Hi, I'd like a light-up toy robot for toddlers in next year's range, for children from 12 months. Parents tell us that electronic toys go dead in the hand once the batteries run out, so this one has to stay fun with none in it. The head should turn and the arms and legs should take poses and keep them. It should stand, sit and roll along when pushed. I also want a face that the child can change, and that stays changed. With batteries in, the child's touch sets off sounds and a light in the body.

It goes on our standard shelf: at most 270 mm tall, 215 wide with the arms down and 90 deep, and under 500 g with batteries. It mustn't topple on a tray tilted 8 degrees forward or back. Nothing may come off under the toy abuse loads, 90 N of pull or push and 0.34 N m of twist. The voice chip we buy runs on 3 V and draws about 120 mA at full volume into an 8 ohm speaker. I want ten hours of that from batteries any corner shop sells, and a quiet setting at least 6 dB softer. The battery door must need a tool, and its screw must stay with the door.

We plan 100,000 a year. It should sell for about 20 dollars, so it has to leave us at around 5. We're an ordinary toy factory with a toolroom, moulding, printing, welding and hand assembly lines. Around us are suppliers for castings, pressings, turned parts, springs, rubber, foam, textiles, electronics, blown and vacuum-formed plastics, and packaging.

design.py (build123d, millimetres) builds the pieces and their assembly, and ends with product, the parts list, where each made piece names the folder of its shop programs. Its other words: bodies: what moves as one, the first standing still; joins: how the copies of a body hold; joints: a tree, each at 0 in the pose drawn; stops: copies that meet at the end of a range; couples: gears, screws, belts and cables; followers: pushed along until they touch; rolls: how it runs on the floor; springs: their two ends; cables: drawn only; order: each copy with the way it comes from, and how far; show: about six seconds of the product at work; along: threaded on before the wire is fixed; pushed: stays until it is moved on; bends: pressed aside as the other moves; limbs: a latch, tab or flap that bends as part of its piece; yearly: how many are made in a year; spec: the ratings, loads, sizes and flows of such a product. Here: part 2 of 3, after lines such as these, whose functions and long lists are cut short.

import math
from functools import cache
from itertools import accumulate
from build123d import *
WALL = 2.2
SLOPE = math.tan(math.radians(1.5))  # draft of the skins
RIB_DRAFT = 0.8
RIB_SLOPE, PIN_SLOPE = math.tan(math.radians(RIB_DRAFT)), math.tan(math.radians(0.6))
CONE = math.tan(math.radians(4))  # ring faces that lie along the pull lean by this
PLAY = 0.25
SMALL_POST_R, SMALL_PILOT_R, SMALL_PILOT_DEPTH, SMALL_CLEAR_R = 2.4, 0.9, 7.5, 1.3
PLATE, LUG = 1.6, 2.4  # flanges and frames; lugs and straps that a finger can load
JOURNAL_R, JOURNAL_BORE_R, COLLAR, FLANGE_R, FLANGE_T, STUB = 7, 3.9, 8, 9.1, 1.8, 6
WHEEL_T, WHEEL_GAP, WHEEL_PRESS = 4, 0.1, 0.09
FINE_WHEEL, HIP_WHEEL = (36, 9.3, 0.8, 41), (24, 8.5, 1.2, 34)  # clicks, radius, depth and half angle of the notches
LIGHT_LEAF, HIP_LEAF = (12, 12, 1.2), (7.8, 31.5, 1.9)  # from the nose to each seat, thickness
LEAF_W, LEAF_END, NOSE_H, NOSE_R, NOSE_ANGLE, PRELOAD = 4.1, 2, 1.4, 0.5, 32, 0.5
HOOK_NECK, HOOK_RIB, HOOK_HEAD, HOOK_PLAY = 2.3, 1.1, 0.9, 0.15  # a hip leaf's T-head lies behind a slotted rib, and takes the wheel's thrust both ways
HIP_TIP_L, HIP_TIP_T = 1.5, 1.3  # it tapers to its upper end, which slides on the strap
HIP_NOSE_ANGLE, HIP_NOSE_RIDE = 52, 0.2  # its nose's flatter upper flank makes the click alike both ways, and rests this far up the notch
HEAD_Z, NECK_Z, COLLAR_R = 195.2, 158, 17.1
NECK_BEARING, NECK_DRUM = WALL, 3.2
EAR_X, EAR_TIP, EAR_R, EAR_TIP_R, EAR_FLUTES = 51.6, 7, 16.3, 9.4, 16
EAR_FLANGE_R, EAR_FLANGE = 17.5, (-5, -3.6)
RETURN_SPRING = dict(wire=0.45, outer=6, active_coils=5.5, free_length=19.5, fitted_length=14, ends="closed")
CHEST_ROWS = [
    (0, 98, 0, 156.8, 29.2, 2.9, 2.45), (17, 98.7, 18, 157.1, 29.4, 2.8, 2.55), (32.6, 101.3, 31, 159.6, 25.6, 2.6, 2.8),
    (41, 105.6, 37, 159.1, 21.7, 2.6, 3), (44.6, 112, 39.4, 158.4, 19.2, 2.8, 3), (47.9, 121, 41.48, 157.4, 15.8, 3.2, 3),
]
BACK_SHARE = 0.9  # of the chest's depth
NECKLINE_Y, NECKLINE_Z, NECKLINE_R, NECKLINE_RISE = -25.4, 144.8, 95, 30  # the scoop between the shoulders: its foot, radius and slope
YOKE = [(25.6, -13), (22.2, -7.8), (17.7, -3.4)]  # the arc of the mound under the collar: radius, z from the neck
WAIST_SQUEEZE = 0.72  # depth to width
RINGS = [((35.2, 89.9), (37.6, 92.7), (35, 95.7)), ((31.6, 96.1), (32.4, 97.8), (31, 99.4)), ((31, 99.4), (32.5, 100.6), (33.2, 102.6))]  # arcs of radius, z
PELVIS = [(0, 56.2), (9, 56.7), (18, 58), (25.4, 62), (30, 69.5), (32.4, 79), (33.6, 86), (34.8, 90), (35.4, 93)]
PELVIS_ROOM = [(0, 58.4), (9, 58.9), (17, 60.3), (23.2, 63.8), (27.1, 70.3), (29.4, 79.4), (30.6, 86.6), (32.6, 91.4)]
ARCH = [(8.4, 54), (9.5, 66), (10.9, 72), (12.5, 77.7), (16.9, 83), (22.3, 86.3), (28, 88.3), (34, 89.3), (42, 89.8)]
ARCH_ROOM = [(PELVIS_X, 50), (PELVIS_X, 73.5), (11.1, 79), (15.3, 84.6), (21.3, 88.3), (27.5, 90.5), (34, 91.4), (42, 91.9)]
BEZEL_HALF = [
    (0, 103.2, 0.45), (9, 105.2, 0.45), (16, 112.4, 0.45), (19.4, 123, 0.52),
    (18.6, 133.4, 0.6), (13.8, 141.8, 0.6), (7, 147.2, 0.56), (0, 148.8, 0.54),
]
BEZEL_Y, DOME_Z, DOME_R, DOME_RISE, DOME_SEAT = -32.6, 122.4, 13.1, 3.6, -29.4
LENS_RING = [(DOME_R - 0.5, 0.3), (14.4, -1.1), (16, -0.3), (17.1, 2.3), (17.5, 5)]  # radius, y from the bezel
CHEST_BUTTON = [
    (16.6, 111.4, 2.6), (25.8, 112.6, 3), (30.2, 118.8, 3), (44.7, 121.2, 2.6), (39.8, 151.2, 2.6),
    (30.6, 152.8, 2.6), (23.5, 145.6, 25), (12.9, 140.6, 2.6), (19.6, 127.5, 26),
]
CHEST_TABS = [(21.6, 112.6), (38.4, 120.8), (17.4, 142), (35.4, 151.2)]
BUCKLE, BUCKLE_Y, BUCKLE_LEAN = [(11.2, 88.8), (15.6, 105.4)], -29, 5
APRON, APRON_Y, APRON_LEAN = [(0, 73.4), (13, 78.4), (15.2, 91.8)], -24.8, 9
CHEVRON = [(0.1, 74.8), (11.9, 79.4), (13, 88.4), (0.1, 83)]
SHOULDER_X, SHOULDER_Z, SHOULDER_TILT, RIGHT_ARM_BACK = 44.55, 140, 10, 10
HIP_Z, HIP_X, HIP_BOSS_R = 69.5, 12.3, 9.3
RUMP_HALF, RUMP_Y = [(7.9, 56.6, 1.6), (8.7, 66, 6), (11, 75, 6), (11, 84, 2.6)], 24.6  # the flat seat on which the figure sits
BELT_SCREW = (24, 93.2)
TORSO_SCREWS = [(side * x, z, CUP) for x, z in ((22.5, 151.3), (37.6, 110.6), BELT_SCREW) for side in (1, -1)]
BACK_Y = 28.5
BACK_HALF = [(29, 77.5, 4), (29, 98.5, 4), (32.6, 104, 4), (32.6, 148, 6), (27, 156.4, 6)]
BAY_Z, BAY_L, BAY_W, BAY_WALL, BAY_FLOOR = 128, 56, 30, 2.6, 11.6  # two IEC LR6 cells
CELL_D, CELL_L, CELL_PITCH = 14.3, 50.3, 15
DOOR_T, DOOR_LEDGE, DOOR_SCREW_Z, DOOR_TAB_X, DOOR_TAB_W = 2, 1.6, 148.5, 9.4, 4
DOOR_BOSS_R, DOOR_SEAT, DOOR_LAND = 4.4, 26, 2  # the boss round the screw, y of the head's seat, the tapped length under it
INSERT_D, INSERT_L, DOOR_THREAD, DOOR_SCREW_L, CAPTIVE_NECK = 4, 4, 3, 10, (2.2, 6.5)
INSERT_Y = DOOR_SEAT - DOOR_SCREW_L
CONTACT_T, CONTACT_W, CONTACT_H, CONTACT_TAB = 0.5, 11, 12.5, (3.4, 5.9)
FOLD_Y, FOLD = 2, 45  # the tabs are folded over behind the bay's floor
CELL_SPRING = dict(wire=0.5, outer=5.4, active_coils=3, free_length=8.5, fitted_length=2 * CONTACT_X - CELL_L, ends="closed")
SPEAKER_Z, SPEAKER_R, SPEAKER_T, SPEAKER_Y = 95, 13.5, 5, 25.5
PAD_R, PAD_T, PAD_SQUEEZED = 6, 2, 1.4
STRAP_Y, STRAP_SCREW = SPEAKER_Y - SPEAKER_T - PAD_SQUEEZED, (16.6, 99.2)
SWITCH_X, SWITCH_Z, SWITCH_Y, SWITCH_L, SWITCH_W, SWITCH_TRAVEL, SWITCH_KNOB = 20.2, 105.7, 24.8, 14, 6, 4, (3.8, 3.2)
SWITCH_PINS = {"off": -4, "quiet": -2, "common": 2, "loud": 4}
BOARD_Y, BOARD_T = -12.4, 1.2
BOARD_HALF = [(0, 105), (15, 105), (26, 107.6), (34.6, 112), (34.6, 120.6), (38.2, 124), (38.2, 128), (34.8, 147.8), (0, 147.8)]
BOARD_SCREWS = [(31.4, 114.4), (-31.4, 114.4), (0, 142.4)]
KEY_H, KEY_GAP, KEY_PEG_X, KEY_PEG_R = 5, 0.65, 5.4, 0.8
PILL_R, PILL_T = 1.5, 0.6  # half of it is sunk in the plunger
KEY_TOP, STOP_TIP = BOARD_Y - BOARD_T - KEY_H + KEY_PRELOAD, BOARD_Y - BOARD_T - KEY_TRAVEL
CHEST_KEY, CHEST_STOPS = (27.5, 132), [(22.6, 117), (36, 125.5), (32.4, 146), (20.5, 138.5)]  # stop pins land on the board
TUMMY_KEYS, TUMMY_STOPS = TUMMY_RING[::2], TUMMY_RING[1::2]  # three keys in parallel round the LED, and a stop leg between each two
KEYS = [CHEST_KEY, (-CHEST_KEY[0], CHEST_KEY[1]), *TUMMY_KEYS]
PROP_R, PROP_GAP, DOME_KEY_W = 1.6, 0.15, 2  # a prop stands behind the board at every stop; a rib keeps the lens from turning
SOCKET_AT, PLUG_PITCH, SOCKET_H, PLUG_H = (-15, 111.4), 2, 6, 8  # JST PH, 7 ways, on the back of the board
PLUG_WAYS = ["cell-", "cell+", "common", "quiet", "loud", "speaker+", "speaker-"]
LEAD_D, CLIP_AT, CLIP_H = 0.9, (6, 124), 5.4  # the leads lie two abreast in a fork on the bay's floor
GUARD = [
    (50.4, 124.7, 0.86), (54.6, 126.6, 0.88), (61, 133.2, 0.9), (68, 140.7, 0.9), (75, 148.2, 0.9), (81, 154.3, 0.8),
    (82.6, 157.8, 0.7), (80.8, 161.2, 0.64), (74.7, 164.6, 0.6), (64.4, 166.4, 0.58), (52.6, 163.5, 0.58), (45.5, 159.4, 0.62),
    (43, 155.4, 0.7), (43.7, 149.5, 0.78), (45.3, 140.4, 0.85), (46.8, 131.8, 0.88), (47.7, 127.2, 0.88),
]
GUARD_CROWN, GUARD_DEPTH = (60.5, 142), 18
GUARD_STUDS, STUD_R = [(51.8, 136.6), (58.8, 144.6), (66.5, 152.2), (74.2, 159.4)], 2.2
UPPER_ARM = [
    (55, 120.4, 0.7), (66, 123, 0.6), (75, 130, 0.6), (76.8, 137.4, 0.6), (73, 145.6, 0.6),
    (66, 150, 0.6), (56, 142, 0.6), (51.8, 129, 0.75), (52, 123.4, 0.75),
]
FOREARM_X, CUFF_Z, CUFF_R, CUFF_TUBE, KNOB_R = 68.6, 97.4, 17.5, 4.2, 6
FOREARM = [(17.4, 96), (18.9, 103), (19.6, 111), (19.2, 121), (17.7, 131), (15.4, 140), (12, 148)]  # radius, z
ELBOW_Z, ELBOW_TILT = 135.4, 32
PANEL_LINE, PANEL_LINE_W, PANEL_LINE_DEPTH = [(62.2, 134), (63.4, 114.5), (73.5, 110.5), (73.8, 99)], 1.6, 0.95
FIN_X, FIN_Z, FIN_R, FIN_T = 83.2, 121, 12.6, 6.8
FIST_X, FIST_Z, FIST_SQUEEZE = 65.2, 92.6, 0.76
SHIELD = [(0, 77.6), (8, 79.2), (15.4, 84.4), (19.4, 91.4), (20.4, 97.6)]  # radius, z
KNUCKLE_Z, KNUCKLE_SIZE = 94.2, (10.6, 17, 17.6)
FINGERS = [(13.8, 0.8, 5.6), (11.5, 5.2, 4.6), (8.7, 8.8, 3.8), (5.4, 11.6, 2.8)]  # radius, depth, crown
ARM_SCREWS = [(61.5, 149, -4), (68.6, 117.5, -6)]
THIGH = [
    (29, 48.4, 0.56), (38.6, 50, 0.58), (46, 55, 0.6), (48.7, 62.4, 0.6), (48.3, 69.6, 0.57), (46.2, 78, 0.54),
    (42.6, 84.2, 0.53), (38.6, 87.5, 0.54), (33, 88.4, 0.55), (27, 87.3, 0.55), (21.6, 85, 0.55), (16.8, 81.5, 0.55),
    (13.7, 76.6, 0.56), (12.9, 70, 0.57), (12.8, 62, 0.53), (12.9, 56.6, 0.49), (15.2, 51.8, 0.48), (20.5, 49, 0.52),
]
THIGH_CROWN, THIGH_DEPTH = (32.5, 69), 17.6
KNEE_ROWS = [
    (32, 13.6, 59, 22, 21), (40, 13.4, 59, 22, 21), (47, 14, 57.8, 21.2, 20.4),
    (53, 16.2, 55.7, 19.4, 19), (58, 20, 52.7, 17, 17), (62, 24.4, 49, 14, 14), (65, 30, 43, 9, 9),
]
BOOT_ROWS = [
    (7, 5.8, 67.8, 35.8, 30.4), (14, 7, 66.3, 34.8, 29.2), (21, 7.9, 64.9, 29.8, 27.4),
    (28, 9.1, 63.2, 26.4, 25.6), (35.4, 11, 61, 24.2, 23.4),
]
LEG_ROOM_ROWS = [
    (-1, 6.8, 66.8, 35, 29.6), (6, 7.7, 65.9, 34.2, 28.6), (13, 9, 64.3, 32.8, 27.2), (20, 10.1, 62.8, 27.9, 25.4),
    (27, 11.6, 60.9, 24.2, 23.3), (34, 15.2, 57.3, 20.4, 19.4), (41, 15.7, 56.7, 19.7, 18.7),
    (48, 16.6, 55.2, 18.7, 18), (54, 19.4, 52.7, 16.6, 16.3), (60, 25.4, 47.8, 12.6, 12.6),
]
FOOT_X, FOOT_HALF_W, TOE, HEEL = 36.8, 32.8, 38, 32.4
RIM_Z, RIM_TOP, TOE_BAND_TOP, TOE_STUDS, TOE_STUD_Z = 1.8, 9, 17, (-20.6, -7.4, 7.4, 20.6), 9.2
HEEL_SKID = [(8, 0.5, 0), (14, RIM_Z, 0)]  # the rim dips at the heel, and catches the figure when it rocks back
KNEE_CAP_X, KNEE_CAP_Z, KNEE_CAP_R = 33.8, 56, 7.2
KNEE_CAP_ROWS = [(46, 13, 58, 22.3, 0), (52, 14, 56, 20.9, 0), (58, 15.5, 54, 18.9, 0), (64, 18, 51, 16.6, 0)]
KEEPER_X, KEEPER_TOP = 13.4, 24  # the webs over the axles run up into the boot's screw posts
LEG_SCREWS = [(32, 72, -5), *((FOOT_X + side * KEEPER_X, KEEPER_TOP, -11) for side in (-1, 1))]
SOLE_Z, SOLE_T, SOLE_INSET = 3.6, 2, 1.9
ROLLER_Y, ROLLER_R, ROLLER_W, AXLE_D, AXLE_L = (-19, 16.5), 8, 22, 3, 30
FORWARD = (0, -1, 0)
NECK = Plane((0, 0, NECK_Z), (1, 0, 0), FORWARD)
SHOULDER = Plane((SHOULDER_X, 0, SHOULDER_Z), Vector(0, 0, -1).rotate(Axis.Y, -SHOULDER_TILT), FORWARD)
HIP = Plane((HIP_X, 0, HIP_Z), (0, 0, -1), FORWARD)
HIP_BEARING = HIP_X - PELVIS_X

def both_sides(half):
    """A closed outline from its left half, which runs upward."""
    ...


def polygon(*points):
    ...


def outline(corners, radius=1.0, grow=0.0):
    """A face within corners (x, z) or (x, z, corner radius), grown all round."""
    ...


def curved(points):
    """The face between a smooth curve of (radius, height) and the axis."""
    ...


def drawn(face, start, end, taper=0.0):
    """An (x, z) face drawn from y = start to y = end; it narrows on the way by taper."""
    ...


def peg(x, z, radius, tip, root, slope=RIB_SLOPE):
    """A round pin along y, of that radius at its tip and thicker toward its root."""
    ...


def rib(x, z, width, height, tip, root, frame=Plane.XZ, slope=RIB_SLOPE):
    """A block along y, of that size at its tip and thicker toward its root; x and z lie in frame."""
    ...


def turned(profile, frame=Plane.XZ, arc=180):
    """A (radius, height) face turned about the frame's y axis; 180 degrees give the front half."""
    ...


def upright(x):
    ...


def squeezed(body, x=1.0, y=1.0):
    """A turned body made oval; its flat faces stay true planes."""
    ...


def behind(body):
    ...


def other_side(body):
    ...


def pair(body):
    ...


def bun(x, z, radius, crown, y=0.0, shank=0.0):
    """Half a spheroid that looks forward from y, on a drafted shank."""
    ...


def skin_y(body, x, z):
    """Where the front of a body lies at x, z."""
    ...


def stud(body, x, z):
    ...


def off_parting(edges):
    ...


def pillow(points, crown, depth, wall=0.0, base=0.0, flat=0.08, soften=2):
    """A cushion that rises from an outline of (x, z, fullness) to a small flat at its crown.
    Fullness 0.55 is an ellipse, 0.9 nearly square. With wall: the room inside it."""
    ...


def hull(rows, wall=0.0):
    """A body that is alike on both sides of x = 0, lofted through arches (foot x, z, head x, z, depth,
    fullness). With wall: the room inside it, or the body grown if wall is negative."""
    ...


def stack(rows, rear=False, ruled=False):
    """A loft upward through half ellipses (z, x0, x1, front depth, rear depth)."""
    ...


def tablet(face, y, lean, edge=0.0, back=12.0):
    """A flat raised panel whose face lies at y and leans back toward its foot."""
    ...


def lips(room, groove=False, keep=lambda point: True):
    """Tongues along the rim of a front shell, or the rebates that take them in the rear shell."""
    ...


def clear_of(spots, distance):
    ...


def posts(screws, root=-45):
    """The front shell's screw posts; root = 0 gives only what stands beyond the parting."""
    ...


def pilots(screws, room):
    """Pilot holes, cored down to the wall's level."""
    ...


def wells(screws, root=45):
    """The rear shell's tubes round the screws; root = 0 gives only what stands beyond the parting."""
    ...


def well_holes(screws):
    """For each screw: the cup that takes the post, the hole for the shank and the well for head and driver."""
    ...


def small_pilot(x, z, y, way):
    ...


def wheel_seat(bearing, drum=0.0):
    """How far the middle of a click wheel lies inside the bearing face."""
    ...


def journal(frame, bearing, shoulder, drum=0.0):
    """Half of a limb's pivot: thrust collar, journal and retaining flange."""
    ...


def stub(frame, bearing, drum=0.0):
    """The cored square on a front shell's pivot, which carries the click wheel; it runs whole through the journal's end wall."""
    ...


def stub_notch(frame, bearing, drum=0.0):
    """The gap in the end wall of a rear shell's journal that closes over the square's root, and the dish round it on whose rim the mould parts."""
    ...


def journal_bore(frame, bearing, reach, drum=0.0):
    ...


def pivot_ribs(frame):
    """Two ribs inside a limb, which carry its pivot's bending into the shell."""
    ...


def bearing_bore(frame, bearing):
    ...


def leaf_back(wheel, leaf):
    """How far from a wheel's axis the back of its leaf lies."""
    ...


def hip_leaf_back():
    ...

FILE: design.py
@cache
def make_ear():
    """A fluted knob along z, whose origin lies on the side of the head."""
    start, end = EAR_FLANGE
    with BuildPart() as ear:
        with BuildSketch(Plane.XZ):
            with BuildLine():
                Polyline(
                    (0, EAR_TIP), (EAR_TIP_R, EAR_TIP - 0.3), (EAR_R - 0.1, 0.7), (EAR_R, end), (EAR_FLANGE_R, end), (EAR_FLANGE_R, start),
                    (EAR_R - 1.9, start), (EAR_R - 2.1, -0.6), (EAR_TIP_R - 1.1, EAR_TIP - 2.5), (0, EAR_TIP - 2.2), close=True,
                )
            make_face()
            fillet(vertices().sort_by(Axis.Y)[-2], 1)
        revolve(axis=Axis.Z)
        flute = Solid.make_cone(0.7, 1.2, 12, Plane((EAR_R + 0.6, 0, 1), (0, 1, 0), (EAR_TIP_R - EAR_R, 0, EAR_TIP - 1.2)))
        add([flute.rotate(Axis.Z, 360 * k / EAR_FLUTES) for k in range(EAR_FLUTES)], mode=Mode.SUBTRACT)
    return ear.part


# ------------------------------------------------------------------ torso


@cache
def chest(wall=0.0, share=1.0):
    body = hull([(*row[:4], row[4] * share, *row[5:]) for row in CHEST_ROWS], wall)
    ends = body.faces().sort_by(Axis.X)
    return body if wall else body.fillet(2.4, off_parting(ends[0].edges() + ends[-1].edges()))


@cache
def breast(wall=0.0):
    """The front of the chest. A shallow neckline runs from the peak of each shoulder down to the bezel."""
    along = Vector(0, 1, 0).rotate(Axis.X, NECKLINE_RISE)
    middle = Vector(0, NECKLINE_Y, NECKLINE_Z) + along.rotate(Axis.X, 90) * NECKLINE_R
    with BuildPart() as body:
        add(chest(wall))
        add(Solid.make_cylinder(NECKLINE_R + wall, 60, Plane(middle - along * 20, (1, 0, 0), along)), mode=Mode.SUBTRACT)
        if not wall:
            fillet(max(body.faces().filter_by(GeomType.CYLINDER), key=lambda face: face.area).edges(), 6)
    return body.solid()


@cache
def waist():
    """The belt and the two rings above it."""
    with BuildSketch() as profile:
        with BuildLine():
            Polyline(RINGS[-1][-1], (31, 106), (0, 106), (0, 89.7), RINGS[0][0])
            for ring in RINGS:
                ThreePointArc(*ring)
            Line(RINGS[0][-1], RINGS[1][0])
        make_face()
    return squeezed(turned(profile.face()), y=WAIST_SQUEEZE)


@cache
def pelvis():
    with BuildPart() as body:
        add(squeezed(turned(curved(PELVIS)), y=WAIST_SQUEEZE))
        add(arches(), mode=Mode.SUBTRACT)
        belly = min(body.faces(), key=lambda face: face.distance_to((0, -20, HIP_Z)))
        fillet([edge for edge in off_parting(belly.edges()) if edge.bounding_box().size.Z > 3], 1.4)
    return body.solid()


@cache
def waist_room():
    with BuildSketch() as profile:
        with BuildLine():
            Polyline((32.4, 93.6), (28.8, 95.6), (28.2, 99.6), (29.6, 103.4), (25, 110), (0, 110), PELVIS_ROOM[0])
            Spline(*PELVIS_ROOM)
            ThreePointArc(PELVIS_ROOM[-1], (33.4, 92.6), (32.4, 93.6))
        make_face()
    return squeezed(turned(profile.face()), y=WAIST_SQUEEZE)


def arches(room=False, grow=0.0):
    """The two hollows in which the thighs swing; they open out toward the front."""
    sections = []
    for y in (2, -40):
        more = grow - y * RIB_SLOPE
        points = [Vector(x - more, y, z + more) for x, z in (ARCH_ROOM if room else ARCH)]
        corner = Vector(points[-1].X, y, points[0].Z)
        curve = [Edge.make_line(*points[:2]), Edge.make_spline(points[1:])] if room else [Edge.make_spline(points)]
        sections.append(Wire([*curve, Edge.make_line(points[-1], corner), Edge.make_line(corner, points[0])]))
    return pair(Solid.make_loft(sections, ruled=True))


def back_plate(wall=0.0):
    """The flat back that holds door, grille and switch."""
    with BuildPart() as plate:
        add(drawn(outline(both_sides(BACK_HALF), grow=-wall), 0, wall - BACK_Y, 2))
        if not wall:
            fillet(plate.faces().sort_by(Axis.Y)[0].edges(), 1.8)
    return plate.solid()


def rump(wall=0.0):
    """The crotch runs on to the back as a flat seat, which keeps the sitting figure from rolling over."""
    with BuildPart() as seat:
        add(drawn(outline(both_sides([(x, z, r + wall) for x, z, r in RUMP_HALF]), grow=-wall), 0, wall - RUMP_Y, 1))
        if not wall:
            fillet(seat.faces().sort_by(Axis.Y)[0].edges(), 1.1)
    return seat.solid()


def collar():
    """The neck's ring, on a yoke that rises out of the neckline."""
    with BuildSketch() as profile:
        with BuildLine():
            ThreePointArc(*YOKE)
            Polyline(YOKE[-1], (COLLAR_R + 0.1, 1), (0, 1), (0, YOKE[0][1]), YOKE[0])
        make_face()
    with BuildPart() as neck:
        add(turned(profile.face(), NECK))
        split(bisect_by=Plane(NECK.origin, z_dir=(0, -RIB_SLOPE, 1)), keep=Keep.BOTTOM)
        fillet(off_parting(neck.faces().sort_by(Axis.Z)[-1].edges()), 0.8)
    return neck.solid()


def bust():
    """Breast and collar, blended along the valley between neckline and yoke."""
    with BuildPart() as body:
        add([breast(), collar()])
        yoke = min(body.faces(), key=lambda face: face.distance_to((0, -YOKE[1][0], NECK_Z + YOKE[1][1])))
        fillet(yoke.edges().filter_by(GeomType.CIRCLE, reverse=True), 3)
    return body.solid()


def lens_ring():
    with BuildPart() as ring:
        with BuildSketch(Plane.XY.offset(DOME_Z)):
            with BuildLine():
                lip = Spline(*((r, BEZEL_Y + y) for r, y in LENS_RING))
                Polyline(lip @ 1, (LENS_RING[-1][0] + 0.4, -20), (DOME_R - 0.5, -20), lip @ 0)
            make_face()
        revolve(axis=Axis((0, 0, DOME_Z), (0, 1, 0)))
    return ring.solid()


def torso_skin(rear):
    with BuildPart() as skin:
        if rear:
            add(back_plate())
            add(arches(grow=0.3), mode=Mode.SUBTRACT)
            add(rump())
        add(pelvis())
        add(waist())
        add([chest(0, BACK_SHARE), collar()] if rear else bust())
        add(pair(turned(polygon((0, -4), (HIP_BOSS_R, -4), (HIP_BOSS_R, -0.2), (0, 0.1)), HIP)))
        if not rear:
            add(pillow(both_sides(BEZEL_HALF), (0, DOME_Z - 1.5), -BEZEL_Y, base=18, flat=0.52, soften=0))
            add(lens_ring())
            add(tablet(outline(both_sides(BUCKLE), 3), BUCKLE_Y, BUCKLE_LEAN, 1.3))
            add(tablet(outline(both_sides(APRON), 2.6), APRON_Y, APRON_LEAN, 1, back=9))
            add(pair(tablet(outline(CHEVRON, 1.6), APRON_Y - 1.2, APRON_LEAN, 0.6, back=3)))
    return skin.solid()


@cache
def torso_room(rear):
    with BuildPart() as room:
        add(waist_room())
        if rear:
            add([back_plate(WALL), rump(WALL)])
        add(arches(room=True), mode=Mode.SUBTRACT)
        add(chest(WALL, BACK_SHARE) if rear else breast(WALL))
        add(turned(polygon((0, -17), (YOKE[0][0] + 0.4, -17), (COLLAR_R - 2, -WALL - 0.6), (0, -WALL + 0.3)), NECK))
        if not rear:
            add(pillow(both_sides(BEZEL_HALF), (0, DOME_Z - 1.5), -BEZEL_Y - 1.3, WALL + 0.2, base=17, flat=0.52, soften=0))
            add(tablet(outline(both_sides(BUCKLE), 4.6, -WALL - 0.5), BUCKLE_Y + WALL, BUCKLE_LEAN))
    return room.solid()


def torso_bores():
    return [bearing_bore(NECK, NECK_BEARING), *pair(bearing_bore(SHOULDER, WALL)), *pair(bearing_bore(HIP, HIP_BEARING))]


def torso_lips(groove):
    away = clear_of([*TORSO_SCREWS, (0, NECK_Z), *((side * SHOULDER_X, SHOULDER_Z) for side in (1, -1))], 9)
    return lips(torso_room(False), groove, lambda p: away(p) and p.Z > 80 or p.Z < 60)


def leaf_seats(frame, bearing, drum=0.0):
    """Two blocks behind a click wheel, two ribs that keep the wheel on its square, and the pockets for the ends of its leaf."""
    span, back, middle = sum(LIGHT_LEAF[:2]), leaf_back(FINE_WHEEL, LIGHT_LEAF), -wheel_seat(bearing, drum)
    blocks = [rib(side * (span / 2 + 1.7), middle, 3.4, LEAF_W + 2.9, back - 2.4, 40, frame) for side in (1, -1)]
    keepers = [rib(side * (span / 2 - 1.9), middle - WHEEL_T / 2 - 1.2, 8.6, 1.4, 2, 40, frame) for side in (1, -1)]
    return blocks + keepers, rib(0, middle, span + 2 * LEAF_END + 0.3, LEAF_W + 0.25, back, back - 3, frame)


def hip_leaf_seat(way, root):
    """The block that takes the lower (-1) or upper (1) ends of both hip leaves, and its pockets, of which the lower are T-shaped.
    The leaves stand upright behind their wheels, so both seats are in the rear shell before the legs go in."""
    back, x, edge = hip_leaf_back(), HIP_X - wheel_seat(HIP_BEARING), HIP_Z + way * HIP_LEAF[way > 0]
    head = HOOK_HEAD + 2 * HOOK_PLAY
    tee = [(edge, HOOK_NECK, 2 * HOOK_RIB + head), (edge - HOOK_RIB - head / 2, LEAF_W, head)]
    shapes = tee if way < 0 else [(edge, LEAF_W, 2 * LEAF_END + 0.2)]
    pockets = [rib(side * x, z, width + 0.2, height, back, back - 3) for z, width, height in shapes for side in (1, -1)]
    return rib(0, edge + way * 1.7, 2 * x + LEAF_W + 2.9, 3.4, back - 2.4, root), pockets


def chest_window(grow):
    return drawn(outline(CHEST_BUTTON, grow=grow + 0.1), -9, -36, 0.6)


@cache
def make_torso_front():
    with BuildPart() as room:  # posts and ribs
        add(torso_room(False))
        add(posts(TORSO_SCREWS), mode=Mode.SUBTRACT)
        add([peg(x, z, SMALL_POST_R, BOARD_Y - BOARD_T, -40) for x, z in BOARD_SCREWS], mode=Mode.SUBTRACT)
        add(pair(rib(BELT_SCREW[0], BELT_SCREW[1] - 3, 4.4, 4.4, -0.5, -40)), mode=Mode.SUBTRACT)
    with BuildPart() as shell:
        add(torso_skin(False))
        add(room, mode=Mode.SUBTRACT)
        add(pair(chest_window(0)), mode=Mode.SUBTRACT)
        add(peg(0, DOME_Z, DOME_R, DOME_SEAT + 1, -40), mode=Mode.SUBTRACT)
        add(peg(0, DOME_Z, DOME_R + 1.6, DOME_SEAT, -20), mode=Mode.SUBTRACT)
        add(rib(0, DOME_Z - DOME_R - 1.3, DOME_KEY_W, 2.2, DOME_SEAT + 4.4, DOME_SEAT - 0.5))  # the lens's key
        add(posts(TORSO_SCREWS, 0) + torso_lips(False))
        add(torso_bores(), mode=Mode.SUBTRACT)
        add(pilots(TORSO_SCREWS, torso_room(False)), mode=Mode.SUBTRACT)
        add([small_pilot(x, z, BOARD_Y - BOARD_T, -1) for x, z in BOARD_SCREWS], mode=Mode.SUBTRACT)
    return shell.part


def door_outline(grow):
    with BuildSketch() as door:
        with Locations((0, BAY_Z)):
            RectangleRounded(BAY_L + 2 * (DOOR_LEDGE + grow), BAY_W + 2 * (DOOR_LEDGE + grow), 1.6 + grow)
        add(door_tongue(grow))
    return door.face()


def door_tongue(grow, foot=BAY_Z):
    """The door's lug for the screw, and from foot up the thick boss under it."""
    radius = DOOR_BOSS_R + 0.2 + grow
    with BuildSketch() as tongue:
        with Locations((0, DOOR_SCREW_Z)):
            Circle(radius)
            Rectangle(2 * radius, DOOR_SCREW_Z - foot, align=(Align.CENTER, Align.MAX))
    return tongue.face()


def contact_tabs():
    """Where the contacts' tabs pass through the bay's floor."""
    return [(side * (BAY_L - CONTACT_T - 0.2) / 2, BAY_Z + up * CELL_PITCH / 2) for side in (1, -1) for up in (1, -1)]


def props(root):
    """The pins that back the board where the buttons' stops land on it; root = 0 gives only what stands beyond the parting."""
    stops = [*TUMMY_STOPS, *((side * x, z) for x, z in CHEST_STOPS for side in (1, -1))]
    return [peg(x, z, PROP_R, BOARD_Y + PROP_GAP, root, PIN_SLOPE) for x, z in stops]


@cache
def make_torso_rear():
    """The back, with cell bay, speaker seat and switch pocket."""
    inside, ledge, bay_foot = BACK_Y - WALL, BACK_Y - DOOR_T, BAY_Z - BAY_W / 2
    neck_blocks, neck_pocket = leaf_seats(NECK, NECK_BEARING, NECK_DRUM)
    arm_blocks, arm_pocket = leaf_seats(SHOULDER, WALL)
    hip_block, hip_pockets = hip_leaf_seat(-1, 40)
    with BuildPart() as room:
        add(behind(torso_room(True)))
        add(wells(TORSO_SCREWS), mode=Mode.SUBTRACT)
        add(rib(0, BAY_Z, BAY_L + 2 * BAY_WALL - 0.6, BAY_W + 2 * BAY_WALL - 0.6, BAY_FLOOR - 1.8, 40), mode=Mode.SUBTRACT)
        add(rib(0, DOOR_SCREW_Z + 1, 8, 13, INSERT_Y, 40), mode=Mode.SUBTRACT)
        add(rib(0, DOOR_SCREW_Z + 1, 2 * (DOOR_BOSS_R + WALL), 13, DOOR_SEAT - DOOR_LAND - WALL, 40), mode=Mode.SUBTRACT)
        add(peg(0, SPEAKER_Z, SPEAKER_R + 1.5, SPEAKER_Y - 2.6, 40), mode=Mode.SUBTRACT)
        add(pair(peg(*STRAP_SCREW, SMALL_POST_R, STRAP_Y, 40)), mode=Mode.SUBTRACT)
        add(rib(SWITCH_X + 1, SWITCH_Z + 0.6, SWITCH_L + 4.6, SWITCH_W + 3.8, SWITCH_Y - 2.8, 40), mode=Mode.SUBTRACT)
        add([hip_block, *neck_blocks, *arm_blocks, *map(other_side, arm_blocks)], mode=Mode.SUBTRACT)
        add(props(40), mode=Mode.SUBTRACT)
    with BuildPart() as shell:
        add(behind(torso_skin(True)))
        add(room, mode=Mode.SUBTRACT)
        add(props(0))
        add(torso_lips(True), mode=Mode.SUBTRACT)
        add([*torso_bores(), neck_pocket, *pair(arm_pocket), *hip_pockets], mode=Mode.SUBTRACT)
        add(well_holes(TORSO_SCREWS), mode=Mode.SUBTRACT)
        add([rib(CLIP_AT[0], CLIP_AT[1] + up * (LEAD_D + 0.7), 4, 1.2, BAY_FLOOR - 1.8 - CLIP_H, BAY_FLOOR - 1) for up in (1, -1)])
        # cell bay, the door's recess and slots for its tabs; the insert goes in from inside, and the screw draws it onto a step
        add(rib(0, BAY_Z, BAY_L, BAY_W, BAY_FLOOR, 30), mode=Mode.SUBTRACT)
        add(drawn(door_outline(0), ledge, 30), mode=Mode.SUBTRACT)
        add(rib(0, BAY_Z, BAY_L - 14, 1.6, BAY_FLOOR + 3, BAY_FLOOR - 0.5))
        add([rib(x, z, CONTACT_T + 0.2, CONTACT_TAB[0] + 0.3, 5, BAY_FLOOR + 1, slope=0) for x, z in contact_tabs()], mode=Mode.SUBTRACT)
        add(pair(rib(DOOR_TAB_X, bay_foot - DOOR_LEDGE + 1.35, DOOR_TAB_W + 0.6, 2.6, inside - 2.8, 30, slope=0)), mode=Mode.SUBTRACT)
        add(pair(rib(DOOR_TAB_X, bay_foot - DOOR_LEDGE - 0.85, DOOR_TAB_W + 1.2, 2, inside, 5, slope=PIN_SLOPE)), mode=Mode.SUBTRACT)
        add(drawn(door_tongue(-0.05), DOOR_SEAT - DOOR_LAND, 30), mode=Mode.SUBTRACT)
        add(peg(0, DOOR_SCREW_Z, DOOR_THREAD / 2 + 0.15, 5, 30, 0), mode=Mode.SUBTRACT)
        add(peg(0, DOOR_SCREW_Z, INSERT_D / 2, INSERT_Y + INSERT_L, 5, 0), mode=Mode.SUBTRACT)
        # speaker seat and grille
        add([peg(0, SPEAKER_Z, SPEAKER_R + 0.15, SPEAKER_Y, 21, 0), peg(0, SPEAKER_Z, SPEAKER_R - 1.2, inside, 22, 0)], mode=Mode.SUBTRACT)
        with BuildSketch(Plane.XZ.offset(-30)):
            with Locations((0, SPEAKER_Z)):
                Circle(1)
                with PolarLocations(4.6, 6), Locations((0, 0)):
                    Circle(1)
                with PolarLocations(9.2, 12):
                    Circle(1)
        extrude(amount=5, mode=Mode.SUBTRACT)
        add(pair(small_pilot(*STRAP_SCREW, STRAP_Y, 1)), mode=Mode.SUBTRACT)
        # switch pocket, the channel for its cap and the slot for the knob
        add(rib(SWITCH_X, SWITCH_Z, SWITCH_L + 0.25, SWITCH_W + 0.25, SWITCH_Y, 21, slope=0), mode=Mode.SUBTRACT)
        add(rib(SWITCH_X, SWITCH_Z, SWITCH_L + 0.25, SWITCH_W - 1.1, inside, 22, slope=0), mode=Mode.SUBTRACT)
        add(rib(SWITCH_X, SWITCH_Z, SWITCH_KNOB[0] + SWITCH_TRAVEL + 0.7, SWITCH_KNOB[1] + 0.4, 30, 22, slope=0), mode=Mode.SUBTRACT)
    return shell.part


def forward(body, by):
    return Pos(0, -by, 0) * body

@cache
def make_left_chest_button():
    """A cup that follows the chest, with a raised rim, four tabs behind the shell, a pusher and four stop pins."""
    skin, inside = hull(CHEST_ROWS), chest(WALL)
    with BuildPart() as panel:
        add(drawn(outline([(x, z, r + 1) for x, z, r in CHEST_BUTTON], grow=-2.7), -36, -9, 1))
        add(forward(skin, 0.7), mode=Mode.SUBTRACT)
    with BuildPart() as room:
        add(drawn(outline(CHEST_BUTTON, grow=-1.7), -8, -36, 0.6))
        add(forward(inside, 0.6), mode=Mode.INTERSECT)
    with BuildPart() as tabs:
        add([peg(x, z, 2.3, -36, -8) for x, z in CHEST_TABS])
        add(forward(inside, -0.04), mode=Mode.INTERSECT)
    with BuildPart() as button:
        add(chest_window(-0.3))
        add(forward(skin, 1.8), mode=Mode.INTERSECT)
        add(panel, mode=Mode.SUBTRACT)
        fillet(next(face for face in button.faces() if face.inner_wires()).edges(), 0.6)
        add(tabs)
        add(forward(inside, -1.9), mode=Mode.SUBTRACT)
        add(room, mode=Mode.SUBTRACT)
        for (x, z), radius, tip in ((CHEST_KEY, 1.6, KEY_TOP), *((spot, 1.55, STOP_TIP) for spot in CHEST_STOPS)):  # pusher and stop pins
            add(peg(x, z, radius, tip, skin_y(inside, x, z) - 1.7))
    return button.part


@cache
def make_right_chest_button():
    return mirror(make_left_chest_button(), Plane.YZ)


@cache
def make_dome():
    """The tummy lens, which is a button too."""
    radius, rim, back = DOME_R - PLAY, BEZEL_Y + 0.6, DOME_SEAT + 1.6
    with BuildPart() as dome:
        with BuildSketch(Plane.XY.offset(DOME_Z)):
            with BuildLine():
                SagittaArc((-radius, rim), (radius, rim), -DOME_RISE)
                Polyline(
                    (radius, rim), (radius + 0.05, DOME_SEAT + 0.03), (DOME_R + 1.27, DOME_SEAT + 0.03),
                    (DOME_R + 1.3, back), (radius - 1.7, back), (radius - 1.8, rim + 0.9),
                )
                SagittaArc((1.8 - radius, rim + 0.9), (radius - 1.8, rim + 0.9), 0.9 - DOME_RISE)
                Line((1.8 - radius, rim + 0.9), (-radius, rim))
            make_face()
            split(bisect_by=Plane.YZ)
        revolve(axis=Axis((0, 0, DOME_Z), (0, 1, 0)))
        add([peg(x, z, 1.25, tip, rim + 0.2) for spots, tip in ((TUMMY_KEYS, KEY_TOP), (TUMMY_STOPS, STOP_TIP)) for x, z in spots])
        add(rib(0, DOME_Z - DOME_R - 1.5, DOME_KEY_W + 0.6, 3, back + 1, DOME_SEAT - 1), mode=Mode.SUBTRACT)
    return dome.part


# ------------------------------------------------------------------ arms


@cache
def guard(wall=0.0):
    return pillow(GUARD, GUARD_CROWN, GUARD_DEPTH, wall)


def upper_arm(wall=0.0):
    return pillow(UPPER_ARM, (65, 134), 11.4, wall, flat=0.15)


def forearm(wall=0.0):
    tilt = math.radians(ELBOW_TILT)
    with BuildPart() as body:
        add(turned(curved([(r - wall, z) for r, z in FOREARM]), upright(FOREARM_X)))
        split(bisect_by=Plane((FOREARM_X, 0, ELBOW_Z - wall * 1.25), z_dir=(-math.sin(tilt), -2 * SLOPE, math.cos(tilt))), keep=Keep.BOTTOM)
        if not wall:
            fillet(off_parting(body.faces().sort_by(Axis.Z)[-1].edges()), 3.4)
    return body.solid()


def cuff(wall=0.0):
    tube, lean = CUFF_TUBE - wall, CUFF_R * CONE / 2
    with BuildSketch() as profile:
        with BuildLine():
            rim = CenterArc((CUFF_R, CUFF_Z), tube, -84, 168)
            Polyline(rim @ 1, (0, CUFF_Z + tube + lean), (0, CUFF_Z - tube - lean), rim @ 0)
        make_face()
    return turned(profile.face(), upright(FOREARM_X))


def hand(wall=0.0):
    """The back of the fist: a shield over its outer half."""
    shield = curved([(r - wall * share, z + wall * math.sqrt(1 - share**2)) for (r, z), share in zip(SHIELD, (0, 0.35, 0.75, 0.96, 1))])
    with BuildPart() as body:
        add(squeezed(turned(shield, upright(FIST_X - 0.8)), y=FIST_SQUEEZE))
        split(bisect_by=Plane((FIST_X + 2.4, 0, 0), z_dir=(1, 2 * SLOPE, 0)), keep=Keep.TOP)
    return body.solid()


def knuckles():
    """The band that ends the shield toward the fingers."""
    half_w, depth, half_h = KNUCKLE_SIZE
    with BuildPart() as band:
        with BuildSketch(mode=Mode.PRIVATE) as profile:
            Ellipse(half_h, half_w)
            split(bisect_by=Plane.YZ)
        add(squeezed(turned(profile.face(), Plane((FIST_X + 1.2, 0, KNUCKLE_Z), (0, 0, -1), FORWARD)), y=depth / half_h))
        split(bisect_by=Plane((FIST_X, 0, 0), z_dir=(1, 2 * SLOPE, 0)), keep=Keep.TOP)
        fillet(off_parting(band.faces().sort_by(Axis.X)[0].edges()), 0.9)
    return band.solid()


def panel_line():
    """The V groove that jogs down the front of the forearm."""
    barrel = turned(curved(FOREARM), upright(FOREARM_X))
    with BuildLine(Plane.XZ) as line:
        FilletPolyline(*PANEL_LINE, radius=2.2)
    sections = []
    for spot in (k / 40 for k in range(41)):
        at, across = line.line @ spot, (line.line % spot).cross(Vector(FORWARD)) * PANEL_LINE_W
        floor = at + Vector(0, skin_y(barrel, at.X, at.Z) + PANEL_LINE_DEPTH, 0)
        mouth = floor + Vector(FORWARD) * 2 * PANEL_LINE_DEPTH
        sections.append(Wire.make_polygon([floor, mouth + across, mouth - across]))
    return Solid.make_loft(sections)


@cache
def arm_skin():
    groove = panel_line()
    with BuildPart() as skin:
        add(forearm())
        add(groove, mode=Mode.SUBTRACT)
        add(upper_arm())
        add(guard())
        add([stud(guard(), x, z) for x, z in GUARD_STUDS])
        add(bun(FIN_X, FIN_Z, FIN_R, FIN_T))
        add(cuff())
        add([bun(FOREARM_X + side * (CUFF_R + 0.4), CUFF_Z, KNOB_R, 4.6) for side in (1, -1)])
        add(Pos(FOREARM_X - 1, -CUFF_R, CUFF_Z) * squeezed(bun(0, 0, KNOB_R - 0.2, KNOB_R - 0.2, shank=5.5), x=0.72))
        add(hand())
        add(knuckles())
        add([bun(FIST_X + 1.4, FIST_Z, radius, crown, -depth, depth) for radius, depth, crown in FINGERS])
        add(journal(SHOULDER, WALL, COLLAR))
    return skin.solid()


@cache
def arm_room():
    with BuildPart() as room:
        add(forearm(WALL))
        add(upper_arm(WALL))
        add(guard(WALL))
        add(bun(FIN_X, FIN_Z, FIN_R - WALL - 0.4, FIN_T - WALL))
        add(cuff(WALL))
        add(hand(WALL + 0.2))
        add(bun(FIST_X + 1.4, FIST_Z, FINGERS[0][0] - WALL - 0.2, 11.4))
    return room.solid()


def arm_lips(groove):
    return lips(arm_room(), groove, clear_of([(SHOULDER_X + 3, SHOULDER_Z)], 8))


@cache
def make_left_arm_front():
    with BuildPart() as room:  # posts and ribs
        add(arm_room())
        add(posts(ARM_SCREWS) + pivot_ribs(SHOULDER), mode=Mode.SUBTRACT)
    with BuildPart() as shell:
        add(arm_skin())
        add(stub(SHOULDER, WALL))
        add(room, mode=Mode.SUBTRACT)
        add(arm_lips(False))
        add([journal_bore(SHOULDER, WALL, 5), *pilots(ARM_SCREWS, arm_room())], mode=Mode.SUBTRACT)
    return shell.part


@cache
def make_left_arm_rear():
    with BuildPart() as room:
        add(behind(arm_room()))
        add([*wells(ARM_SCREWS), *map(behind, pivot_ribs(SHOULDER))], mode=Mode.SUBTRACT)
    with BuildPart() as shell:
        add(behind(arm_skin()))
        add(room, mode=Mode.SUBTRACT)
        add(wells(ARM_SCREWS, 0))
        add(arm_lips(True), mode=Mode.SUBTRACT)
        add([behind(journal_bore(SHOULDER, WALL, 5)), *well_holes(ARM_SCREWS)], mode=Mode.SUBTRACT)
        add(stub_notch(SHOULDER, WALL), mode=Mode.SUBTRACT)
    return shell.part


@cache
def make_right_arm_front():
    return mirror(make_left_arm_front(), Plane.YZ)


@cache
def make_right_arm_rear():
    return mirror(make_left_arm_rear(), Plane.YZ)


# ------------------------------------------------------------------ legs


def foot_rows(*levels):
    """Rows round the foot at (z, inset) from the outside of its rim."""
    return [(z, FOOT_X - FOOT_HALF_W + inset, FOOT_X + FOOT_HALF_W - inset, TOE - inset, HEEL - inset) for z, inset in levels]


def thigh(wall=0.0):
    return pillow(THIGH, THIGH_CROWN, THIGH_DEPTH, wall, soften=3)


def knee_cap():
    """The raised cap on the knee, and the groove round it."""
    knee, face = stack(KNEE_ROWS), stack(KNEE_CAP_ROWS)
    shield = [
        (KNEE_CAP_X - KNEE_CAP_R, KNEE_CAP_Z - KNEE_CAP_R, KNEE_CAP_R - 0.1),
        (KNEE_CAP_X + KNEE_CAP_R, KNEE_CAP_Z - KNEE_CAP_R, KNEE_CAP_R - 0.1), (KNEE_CAP_X + KNEE_CAP_R, KNEE_CAP_Z + 6, 4.8),
        (KNEE_CAP_X - KNEE_CAP_R, KNEE_CAP_Z + 6, 4.8),
    ]
    with BuildPart() as groove:
        add(drawn(outline(shield, grow=1), -8, -25))
        add(forward(knee, -0.7), mode=Mode.SUBTRACT)
    with BuildPart() as cap:
        add(drawn(outline(shield, grow=0.15), -8, -25, RIB_DRAFT))
        add(face, mode=Mode.INTERSECT)
        fillet(cap.faces().sort_by(Axis.Y)[0].edges(), 0.8)
        with BuildSketch(Plane((KNEE_CAP_X, skin_y(face, KNEE_CAP_X, KNEE_CAP_Z) + 0.7, KNEE_CAP_Z), (1, 0, 0), Vector(FORWARD).rotate(Axis.X, -19))):
            RectangleRounded(4.4, 1.5, 0.5)
        extrude(amount=1.5, taper=-32, mode=Mode.SUBTRACT)
    return groove.solid(), cap.solid()


def leg_skin(rear):
    boot = stack(BOOT_ROWS, rear)
    with BuildPart() as rim:
        add(stack(foot_rows((0, 0), (TOE_BAND_TOP + 2, 0.5)), rear, ruled=True))
        band = [] if rear else [(27.4, RIM_TOP, 2.4), (24.6, TOE_BAND_TOP, 3)]
        skid = HEEL_SKID if rear else []
        add(Pos(FOOT_X, 0, 0) * drawn(outline(both_sides([*skid, (36, RIM_Z, 0), (36, RIM_TOP, 0), *band])), 0, -40, 0.7), mode=Mode.INTERSECT)
        outer = min(rim.faces(), key=lambda face: face.distance_to((FOOT_X, -TOE, RIM_TOP / 2)))
        fillet([edge for edge in off_parting(outer.edges()) if edge.center().Z > RIM_Z + 2], 1.2)
    with BuildPart() as skin:
        add(stack(KNEE_ROWS, rear))
        if not rear:
            groove, cap = knee_cap()
            add(groove, mode=Mode.SUBTRACT)
        add(thigh())
        if not rear:
            add(cap)
        add(boot.fillet(1.7, off_parting(boot.faces().sort_by(Axis.Z)[-1].edges())))
        add(rim)
        if not rear:
            add([stud(rim.solid(), FOOT_X + x, TOE_STUD_Z) for x in TOE_STUDS])
        add(journal(HIP, HIP_BEARING, COLLAR))
    return skin.solid()


@cache
def leg_room(rear):
    with BuildPart() as room:
        add(stack(LEG_ROOM_ROWS, rear))
        add(thigh(WALL))
    return room.solid()


def sole_groove(rear):
    levels = (SOLE_Z - 0.5, 4.6), (SOLE_Z - 0.03, SOLE_INSET - 0.2), (SOLE_Z + SOLE_T + 0.03, SOLE_INSET - 0.2), (SOLE_Z + SOLE_T + 0.6, 5)
    return stack(foot_rows(*levels), rear, ruled=True)


def axle_keepers(y):
    """Two deep webs that slide over the ends of a roller's axle as the leg is closed, and carry the floor's load into the boot."""
    way, foot = math.copysign(1, y), ROLLER_R + AXLE_D / 2 + 0.1
    return [rib(FOOT_X + side * KEEPER_X, (foot + KEEPER_TOP) / 2, 1.5, KEEPER_TOP - foot, y - way * 3.5, way * 45, slope=0.01) for side in (1, -1)]


def leg_lips(groove):
    away = clear_of([(HIP_X + 3, HIP_Z)], 8)
    return lips(leg_room(False), groove, lambda p: away(p) and p.Z > SOLE_Z + 5)


@cache
def make_left_leg_front():
    with BuildPart() as room:  # posts and ribs
        add(leg_room(False))
        add(posts(LEG_SCREWS) + axle_keepers(ROLLER_Y[0]) + pivot_ribs(HIP), mode=Mode.SUBTRACT)
    with BuildPart() as shell:
        add(leg_skin(False))
        add(stub(HIP, HIP_BEARING))
        add(room, mode=Mode.SUBTRACT)
        add(sole_groove(False), mode=Mode.SUBTRACT)
        add(leg_lips(False))
        add([journal_bore(HIP, HIP_BEARING, 5), *pilots(LEG_SCREWS, leg_room(False))], mode=Mode.SUBTRACT)
    return shell.part


@cache
def make_left_leg_rear():
    with BuildPart() as room:
        add(behind(leg_room(True)))
        add([*wells(LEG_SCREWS), *axle_keepers(ROLLER_Y[1]), *map(behind, pivot_ribs(HIP))], mode=Mode.SUBTRACT)
    with BuildPart() as shell:
        add(behind(leg_skin(True)))
        add(room, mode=Mode.SUBTRACT)
        add(behind(sole_groove(True)), mode=Mode.SUBTRACT)
        add(wells(LEG_SCREWS, 0))
        add(leg_lips(True), mode=Mode.SUBTRACT)
        add([behind(journal_bore(HIP, HIP_BEARING, 5)), *well_holes(LEG_SCREWS)], mode=Mode.SUBTRACT)
        add(stub_notch(HIP, HIP_BEARING), mode=Mode.SUBTRACT)
    return shell.part


@cache
def make_right_leg_front():
    return mirror(make_left_leg_front(), Plane.YZ)


@cache
def make_right_leg_rear():
    return mirror(make_left_leg_rear(), Plane.YZ)


@cache
def make_sole():
    """A plate with two cradles for each roller, and a window that is too narrow to let it out."""
    half_w, rest = FOOT_HALF_W - SOLE_INSET - 0.25, ROLLER_R - AXLE_D / 2
    with BuildPart() as window:
        with BuildSketch(Plane.XY.offset(ROLLER_R + 2)):
            Rectangle(ROLLER_W + 1, 3 * ROLLER_R)
        extrude(amount=-9, taper=RIB_DRAFT)
        with Locations((0, 0, ROLLER_R)):
            Cylinder(ROLLER_R + 0.5, 2 * ROLLER_W, rotation=(0, 90, 0), mode=Mode.INTERSECT)
    with BuildPart() as sole:
        with BuildSketch(Plane.XY.offset(SOLE_Z)):
            with BuildLine():
                EllipticalCenterArc((0, 0), half_w, HEEL - SOLE_INSET - 0.25, start_angle=0, arc_size=180)
                EllipticalCenterArc((0, 0), half_w, TOE - SOLE_INSET - 0.25, start_angle=180, arc_size=180)
            make_face()
        extrude(amount=SOLE_T)
        with BuildSketch(Plane.XY.offset(SOLE_Z + SOLE_T)):
            with Locations(*((0, y) for y in ROLLER_Y)):
                Rectangle(AXLE_L + 3, AXLE_D + 2.6)
        extrude(amount=ROLLER_R + AXLE_D / 2 - SOLE_Z - SOLE_T, taper=RIB_DRAFT)
        with BuildSketch(Plane.XY.offset(SOLE_Z + SOLE_T)):
            Rectangle(2 * half_w - 12, 1.2)
        extrude(amount=3, taper=RIB_DRAFT)
        with Locations(*((0, y) for y in ROLLER_Y)):
            add(window, mode=Mode.SUBTRACT)
        with BuildSketch(Plane.YZ):
            with Locations(*((y, rest + 3) for y in ROLLER_Y)):
                SlotOverall(6, AXLE_D + 0.2, rotation=90)
        extrude(amount=AXLE_L / 2 + 0.2, both=True, mode=Mode.SUBTRACT)
    return sole.part


@cache
def make_roller():
    """A wide rim on a web and a hub. If the leg splays in its hip, the rim's inner end keeps the boot off the floor."""
    half, bore = ROLLER_W / 2, AXLE_D / 2 + 0.05
    side = [
        (ROLLER_R, 0), (ROLLER_R - 0.15, half - 0.8), (ROLLER_R - 0.6, half - 0.3), (ROLLER_R - 1.8, half - 0.3),
        (ROLLER_R - 2, 1), (bore + 1.8, 1), (bore + 1.6, half), (bore + 0.4, half), (bore + half * PIN_SLOPE, half - 0.3), (bore, 0),
    ]
    with BuildPart() as roller:
        with BuildSketch(Plane.XZ):
            Polygon(*side, *((r, -z) for r, z in side[-2:0:-1]), align=None)
        revolve(axis=Axis.Z)
    return roller.part


# ------------------------------------------------------------------ click wheels and leaves


def click_wheel(clicks, radius, depth, half_angle):
    """A toothed wheel, keyed on the square of a pivot; a notch lies on each of its axes."""
    flank = math.degrees(depth * math.tan(math.radians(half_angle)) / radius)
    corners = [
        Vector(r, 0).rotate(Axis.Z, 360 * k / clicks + turn)
        for k in range(clicks)
        for r, turn in ((radius, -flank), (radius - depth, 0), (radius, flank))
    ]
    with BuildPart() as wheel:
        with BuildSketch():
            Polygon(*corners, align=None)
            Rectangle(STUB - WHEEL_PRESS, STUB - WHEEL_PRESS, mode=Mode.SUBTRACT)
        extrude(amount=WHEEL_T / 2, both=True)
        with BuildSketch(Plane.XY.offset(WHEEL_T / 2)):
            Circle(radius - depth - 1.3)
            RectangleRounded(STUB + 2.8, STUB + 2.8, 2.2, mode=Mode.SUBTRACT)
        extrude(amount=-2.2, mode=Mode.SUBTRACT)
    return wheel.part


@cache
def make_click_wheel():
    return click_wheel(*FINE_WHEEL)


@cache
def make_hip_wheel():
    return click_wheel(*HIP_WHEEL)


def click_leaf(before, after, thick, ends=(LEAF_END, LEAF_END), flanks=(NOSE_ANGLE, NOSE_ANGLE), tip=None):
    """A straight spring that lies on both ends, with a nose between them; its back is z = 0."""
    slopes = [math.tan(math.radians(angle)) for angle in flanks]
    feet = [(NOSE_H - NOSE_R) * slope + NOSE_R * math.hypot(1, slope) for slope in slopes]
    start, end, rise = -before - ends[0], after + ends[1], sum(feet) / sum(slopes)
    with BuildPart() as leaf:
        with BuildSketch(Plane.XZ):
            nose = (feet[1], thick), (feet[1] - rise * slopes[1], thick + rise), (-feet[0], thick)
            Polygon((start, 0), (end, 0), (end, tip or thick), *nose, (start, thick), align=None)
            fillet(vertices().sort_by(Axis.Y)[-1], NOSE_R)
        extrude(amount=LEAF_W / 2, both=True)
    return leaf.part


@cache
def make_click_leaf():
    return click_leaf(*LIGHT_LEAF)


@cache
def make_hip_leaf():
    """Two notches near its lower end leave the neck and the T-head."""
    shoulder, notch = HOOK_RIB + HOOK_PLAY, HOOK_RIB + 3 * HOOK_PLAY
    with BuildPart() as leaf:
        add(click_leaf(*HIP_LEAF, (shoulder + HOOK_HEAD, HIP_TIP_L), (NOSE_ANGLE, HIP_NOSE_ANGLE), HIP_TIP_T))
        with BuildSketch():
            with Locations((-HIP_LEAF[0] - shoulder + notch / 2, 0)), GridLocations(0, HOOK_NECK + LEAF_W, 1, 2):
                Rectangle(notch, LEAF_W)
        extrude(amount=HIP_LEAF[-1], mode=Mode.SUBTRACT)
    return leaf.part


# ------------------------------------------------------------------ door, contacts and electrics


@cache
def make_battery_door(hole=DOOR_THREAD):
    ledge, tab_z = BACK_Y - DOOR_T, BAY_Z - BAY_W / 2
    with BuildPart() as door:
        add(drawn(door_outline(-0.2), ledge, BACK_Y))
        add(drawn(door_tongue(-0.25, BAY_Z + BAY_W / 2 + 0.2), ledge + 0.5, DOOR_SEAT - DOOR_LAND))
        add([rib(x, BAY_Z, 1.1, BAY_W - 3, ledge - 0.3, ledge + 0.5) for x in (-18, 0, 18)])
        with BuildSketch(Plane.YZ.offset(DOOR_TAB_X)):
            under = BACK_Y - WALL - 0.05
            Polygon(
                (ledge + 0.5, tab_z + 0.9), (ledge + 0.5, tab_z - DOOR_LEDGE + 0.2), (under, tab_z - DOOR_LEDGE + 0.2),
                (under, tab_z - DOOR_LEDGE - 1.5), (under - 1, tab_z - DOOR_LEDGE - 1.5), (under - 1.5, tab_z + 0.9), align=None,
            )
        tab = extrude(amount=DOOR_TAB_W / 2, both=True)
        mirror(tab, Plane.YZ)
        add([peg(0, DOOR_SCREW_Z, 2.95, DOOR_SEAT, 30), peg(0, DOOR_SCREW_Z, hole / 2, 20, 30, 0)], mode=Mode.SUBTRACT)
    return door.part


def contact_outline(tabs):
    """A contact plate with its tabs, as it lies in the strip: x along the bay's end wall, y out of the bay."""
    (width, length), half = CONTACT_TAB, max(tabs) + CONTACT_W / 2
    points = [(half, 0, 0.5), (half, CONTACT_H, 1.5), (-half, CONTACT_H, 1.5), (-half, 0, 0.5)]
    for x in tabs:
        points += [(x - width / 2, 0, 0), (x - width / 2, -length, 0.8), (x + width / 2, -length, 0.8), (x + width / 2, 0, 0)]
    return points


TERMINAL_TABS, BRIDGE_TABS, WIRE_HOLE = (0,), (-CELL_PITCH / 2, CELL_PITCH / 2), (1.2, -4)  # the hole's d and y


def contact_blank(tabs):
    with BuildPart() as plate:
        with BuildSketch():
            add(outline(contact_outline(tabs)))
            with Locations(*((x, WIRE_HOLE[1]) for x in tabs)):
                Circle(WIRE_HOLE[0] / 2, mode=Mode.SUBTRACT)
        extrude(amount=CONTACT_T)
    return plate.part


def contact(tabs):
    """The blank with its tabs folded, as they are once it stands in the bay."""
    line, allowance = Axis((0, -FOLD_Y, 2 * CONTACT_T), (-1, 0, 0)), 1.5 * CONTACT_T * math.radians(FOLD)
    with BuildPart() as plate:
        add(contact_blank(tabs))
        ends = split(bisect_by=Plane.XZ.offset(FOLD_Y + allowance), mode=Mode.PRIVATE)
        split(bisect_by=Plane.XZ.offset(FOLD_Y), keep=Keep.BOTTOM)
        revolve(plate.faces().group_by(Axis.Y)[0], line, FOLD)
        add((Pos(0, allowance, 0) * ends).rotate(line, FOLD))
    return plate.part


@cache
def make_terminal_contact():
    return contact(TERMINAL_TABS)


@cache
def make_bridge_contact():
    return contact(BRIDGE_TABS)


def coil(spring):
    with BuildPart() as tube:
        with BuildSketch():
            Circle(spring["outer"] / 2)
            Circle(spring["outer"] / 2 - spring["wire"], mode=Mode.SUBTRACT)
        extrude(amount=spring["fitted_length"])
    return tube.part


def make_cell_spring():
    return coil(CELL_SPRING)


def make_return_spring():
    return coil(RETURN_SPRING)


@cache
def make_speaker_strap():
    """It presses the speaker's pad, with a finger keeps the switch in its pocket, and seats the upper ends of the hip leaves."""
    x, z = STRAP_SCREW
    seat, pockets = hip_leaf_seat(1, STRAP_Y - 0.5)
    top = seat.bounding_box().max.Z + 0.8
    with BuildPart() as strap:
        with BuildSketch(Plane.XZ.offset(-STRAP_Y)):
            add(outline(
                [
                    (-x - 3, z - 2.7), (-7, SPEAKER_Z - PAD_R - 0.5), (7, SPEAKER_Z - PAD_R - 0.5), (x + 3, z - 2.7), (SWITCH_X + 3, z + 1),
                    (SWITCH_X + 3, SWITCH_Z - 1.8), (x - 4, SWITCH_Z - 1.8), (8, top), (-8, top), (4 - x, z + 3), (-x - 3, z + 3),
                ],
                1.4,
            ))
            with Locations((x, z), (-x, z)):
                Circle(SMALL_CLEAR_R, mode=Mode.SUBTRACT)
        extrude(amount=LUG)
        add(rib(0, SPEAKER_Z + 2.5, 2 * x - 8, 1.1, STRAP_Y - LUG - 1.6, STRAP_Y - 0.5))
        add(seat)
        add(pockets, mode=Mode.SUBTRACT)
    return strap.part


def make_speaker_pad():
    with BuildPart() as pad:
        with BuildSketch():
            Circle(PAD_R)
        extrude(amount=PAD_T)
    return pad.part


def make_speaker():
    """27 mm, 8 ohm, 0.5 W; the cone looks down from z = 0."""
    with BuildPart() as speaker:
        with BuildSketch(Plane.XZ):
            Polygon(
                (0, 0.9), (4, 1.4), (12, 0.3), (12, 0), (SPEAKER_R, 0), (SPEAKER_R, 2),
                (11, 2.4), (7, 3), (7, SPEAKER_T), (0, SPEAKER_T), align=None,
            )
        revolve(axis=Axis.Z)
        with Locations((-3, -9.6, 2.7), (3, -9.6, 2.7)):
            Box(3, 2.6, 1)
    return speaker.part


def make_switch_body():
    """A slide switch with one pole and three positions; its top is z = 0."""
    depth = SWITCH_Y - STRAP_Y - 0.02
    with BuildPart() as body:
        with Locations((0, 0, -depth / 2)):
            Box(SWITCH_L, SWITCH_W, depth)
        Box(2.1 + SWITCH_TRAVEL, 1.7, 4, mode=Mode.SUBTRACT)
        with Locations(*((x, 0, -depth - 1.5) for x in SWITCH_PINS.values())):
            Box(0.8, 0.4, 3)
    return body.part


def make_switch_slider():
    with BuildPart() as slider:
        with Locations((0, 0, 0.5)):
            Box(2, 1.6, 4.9)
    return slider.part


@cache
def make_switch_cap():
    """It slips over the slider, and its flange is shut in between the switch and the shell."""
    with BuildPart() as cap:
        with BuildSketch(Plane.XY.offset(0.15)):
            RectangleRounded(SWITCH_L - SWITCH_TRAVEL - 0.5, SWITCH_W - 1.5, 0.6)
        extrude(amount=1.2)
        with BuildSketch(Plane.XY.offset(1.35)):
            RectangleRounded(*SWITCH_KNOB, 0.5)
        extrude(amount=3.6, taper=0.6)
        chamfer(cap.faces().sort_by(Axis.Z)[-1].edges(), 0.4)
        Box(2.1, 1.7, 6, mode=Mode.SUBTRACT)
    return cap.part


@cache
def make_key_dome():
    """A silicone key with a vent in its base. It is moulded over a carbon pill, which shorts two combs on the board."""
    face = KEY_GAP + PILL_T / 2
    with BuildPart() as key:
        with BuildSketch():
            RectangleRounded(2 * KEY_PEG_X + 2.8, 9, 2)
            Circle(3.4, mode=Mode.SUBTRACT)
        extrude(amount=1)
        with BuildSketch(Plane.XZ):
            Polygon(
                (3.4, 1), (4.15, 1), (2.6, 3), (2.5, KEY_H), (0, KEY_H), (0, KEY_GAP + PILL_T),
                (PILL_R, KEY_GAP + PILL_T), (PILL_R, face), (PILL_R + 0.4, face), (1.95, 2.8), align=None,
            )
        revolve(axis=Axis.Z)
        with Locations((KEY_PEG_X, 0, -1), (-KEY_PEG_X, 0, -1)):
            Cylinder(KEY_PEG_R + 0.1, 2)
        Box(1, 10, 0.5, mode=Mode.SUBTRACT)
    return key.part


def make_key_pill():
    """A disc of carbon-filled silicone, where it lies in its key."""
    with BuildPart() as pill:
        with BuildSketch(Plane.XY.offset(KEY_GAP)):
            Circle(PILL_R)
        extrude(amount=PILL_T)
    return pill.part


def plug_pins():
    """Along the plug, from its middle; the first way lies toward +x."""
    return [((len(PLUG_WAYS) - 1) / 2 - k) * PLUG_PITCH for k in range(len(PLUG_WAYS))]


def make_socket():
    """JST B7B-PH-K, standing on z = 0; the window in its wall takes the plug's key."""
    with BuildPart() as socket:
        with Locations((0, 0.55, SOCKET_H / 2)):
            Box(15.9, 4.5, SOCKET_H)
        with Locations((0, 0.55, SOCKET_H)):
            Box(14.9, 3.5, 9, mode=Mode.SUBTRACT)
        with Locations((0, -1.5, SOCKET_H)):
            Box(11, 1, 8, mode=Mode.SUBTRACT)
        with Locations(*((x, 0, -1.6) for x in plug_pins())):
            Cylinder(0.25, 3.6)
    return socket.part


def make_plug():
    with BuildPart() as plug:
        with Locations((0, 0.55, PLUG_H)):
            Box(14.94, 3.48, PLUG_H - 1.5, align=(Align.CENTER, Align.CENTER, Align.MAX))
            Box(15.8, 4.5, PLUG_H - SOCKET_H - 0.4, align=(Align.CENTER, Align.CENTER, Align.MAX))
        with Locations((0, -1.4, SOCKET_H - 1)):
            Box(10.8, 0.6, 4)
    return plug.part


def board_holes():
    return [(x, z, 2.6) for x, z in BOARD_SCREWS] + [(x + side * KEY_PEG_X, z, 2 * KEY_PEG_R) for x, z in KEYS for side in (1, -1)]

@cache
def make_board():
    """Its x and y are the figure's x and z, from the middle of the tummy light; the keys and the light look forward, the socket and the other parts back."""
    with BuildPart() as board:
        with BuildSketch():
            Polygon(*((x, z - DOME_Z) for x, z in both_sides(BOARD_HALF)), align=None)
            for x, z, d in board_holes():
                with Locations((x, z - DOME_Z)):
                    Circle(d / 2, mode=Mode.SUBTRACT)
            with Locations(*((SOCKET_AT[0] + x, SOCKET_AT[1] - DOME_Z) for x in plug_pins())):
                Circle(0.375, mode=Mode.SUBTRACT)
        extrude(amount=BOARD_T)
    return board.part


# ------------------------------------------------------------------ standard parts


def soldered(length, width, height):
    """A small part of the board, standing on z = 0."""
    with BuildPart() as part:
        Box(length, width, height, align=(Align.CENTER, Align.CENTER, Align.MIN))
    return part.part


def make_tummy_light():
    return soldered(3.5, 2.8, 1.9)


def make_fuse():
    return soldered(4.5, 3.2, 0.8)


@cache
def make_diode():
    return soldered(3.7, 1.6, 1.15)


def make_resistor():
    return soldered(3.2, 1.6, 0.55)


def make_transistor():
    return soldered(2.9, 2.4, 1.1)
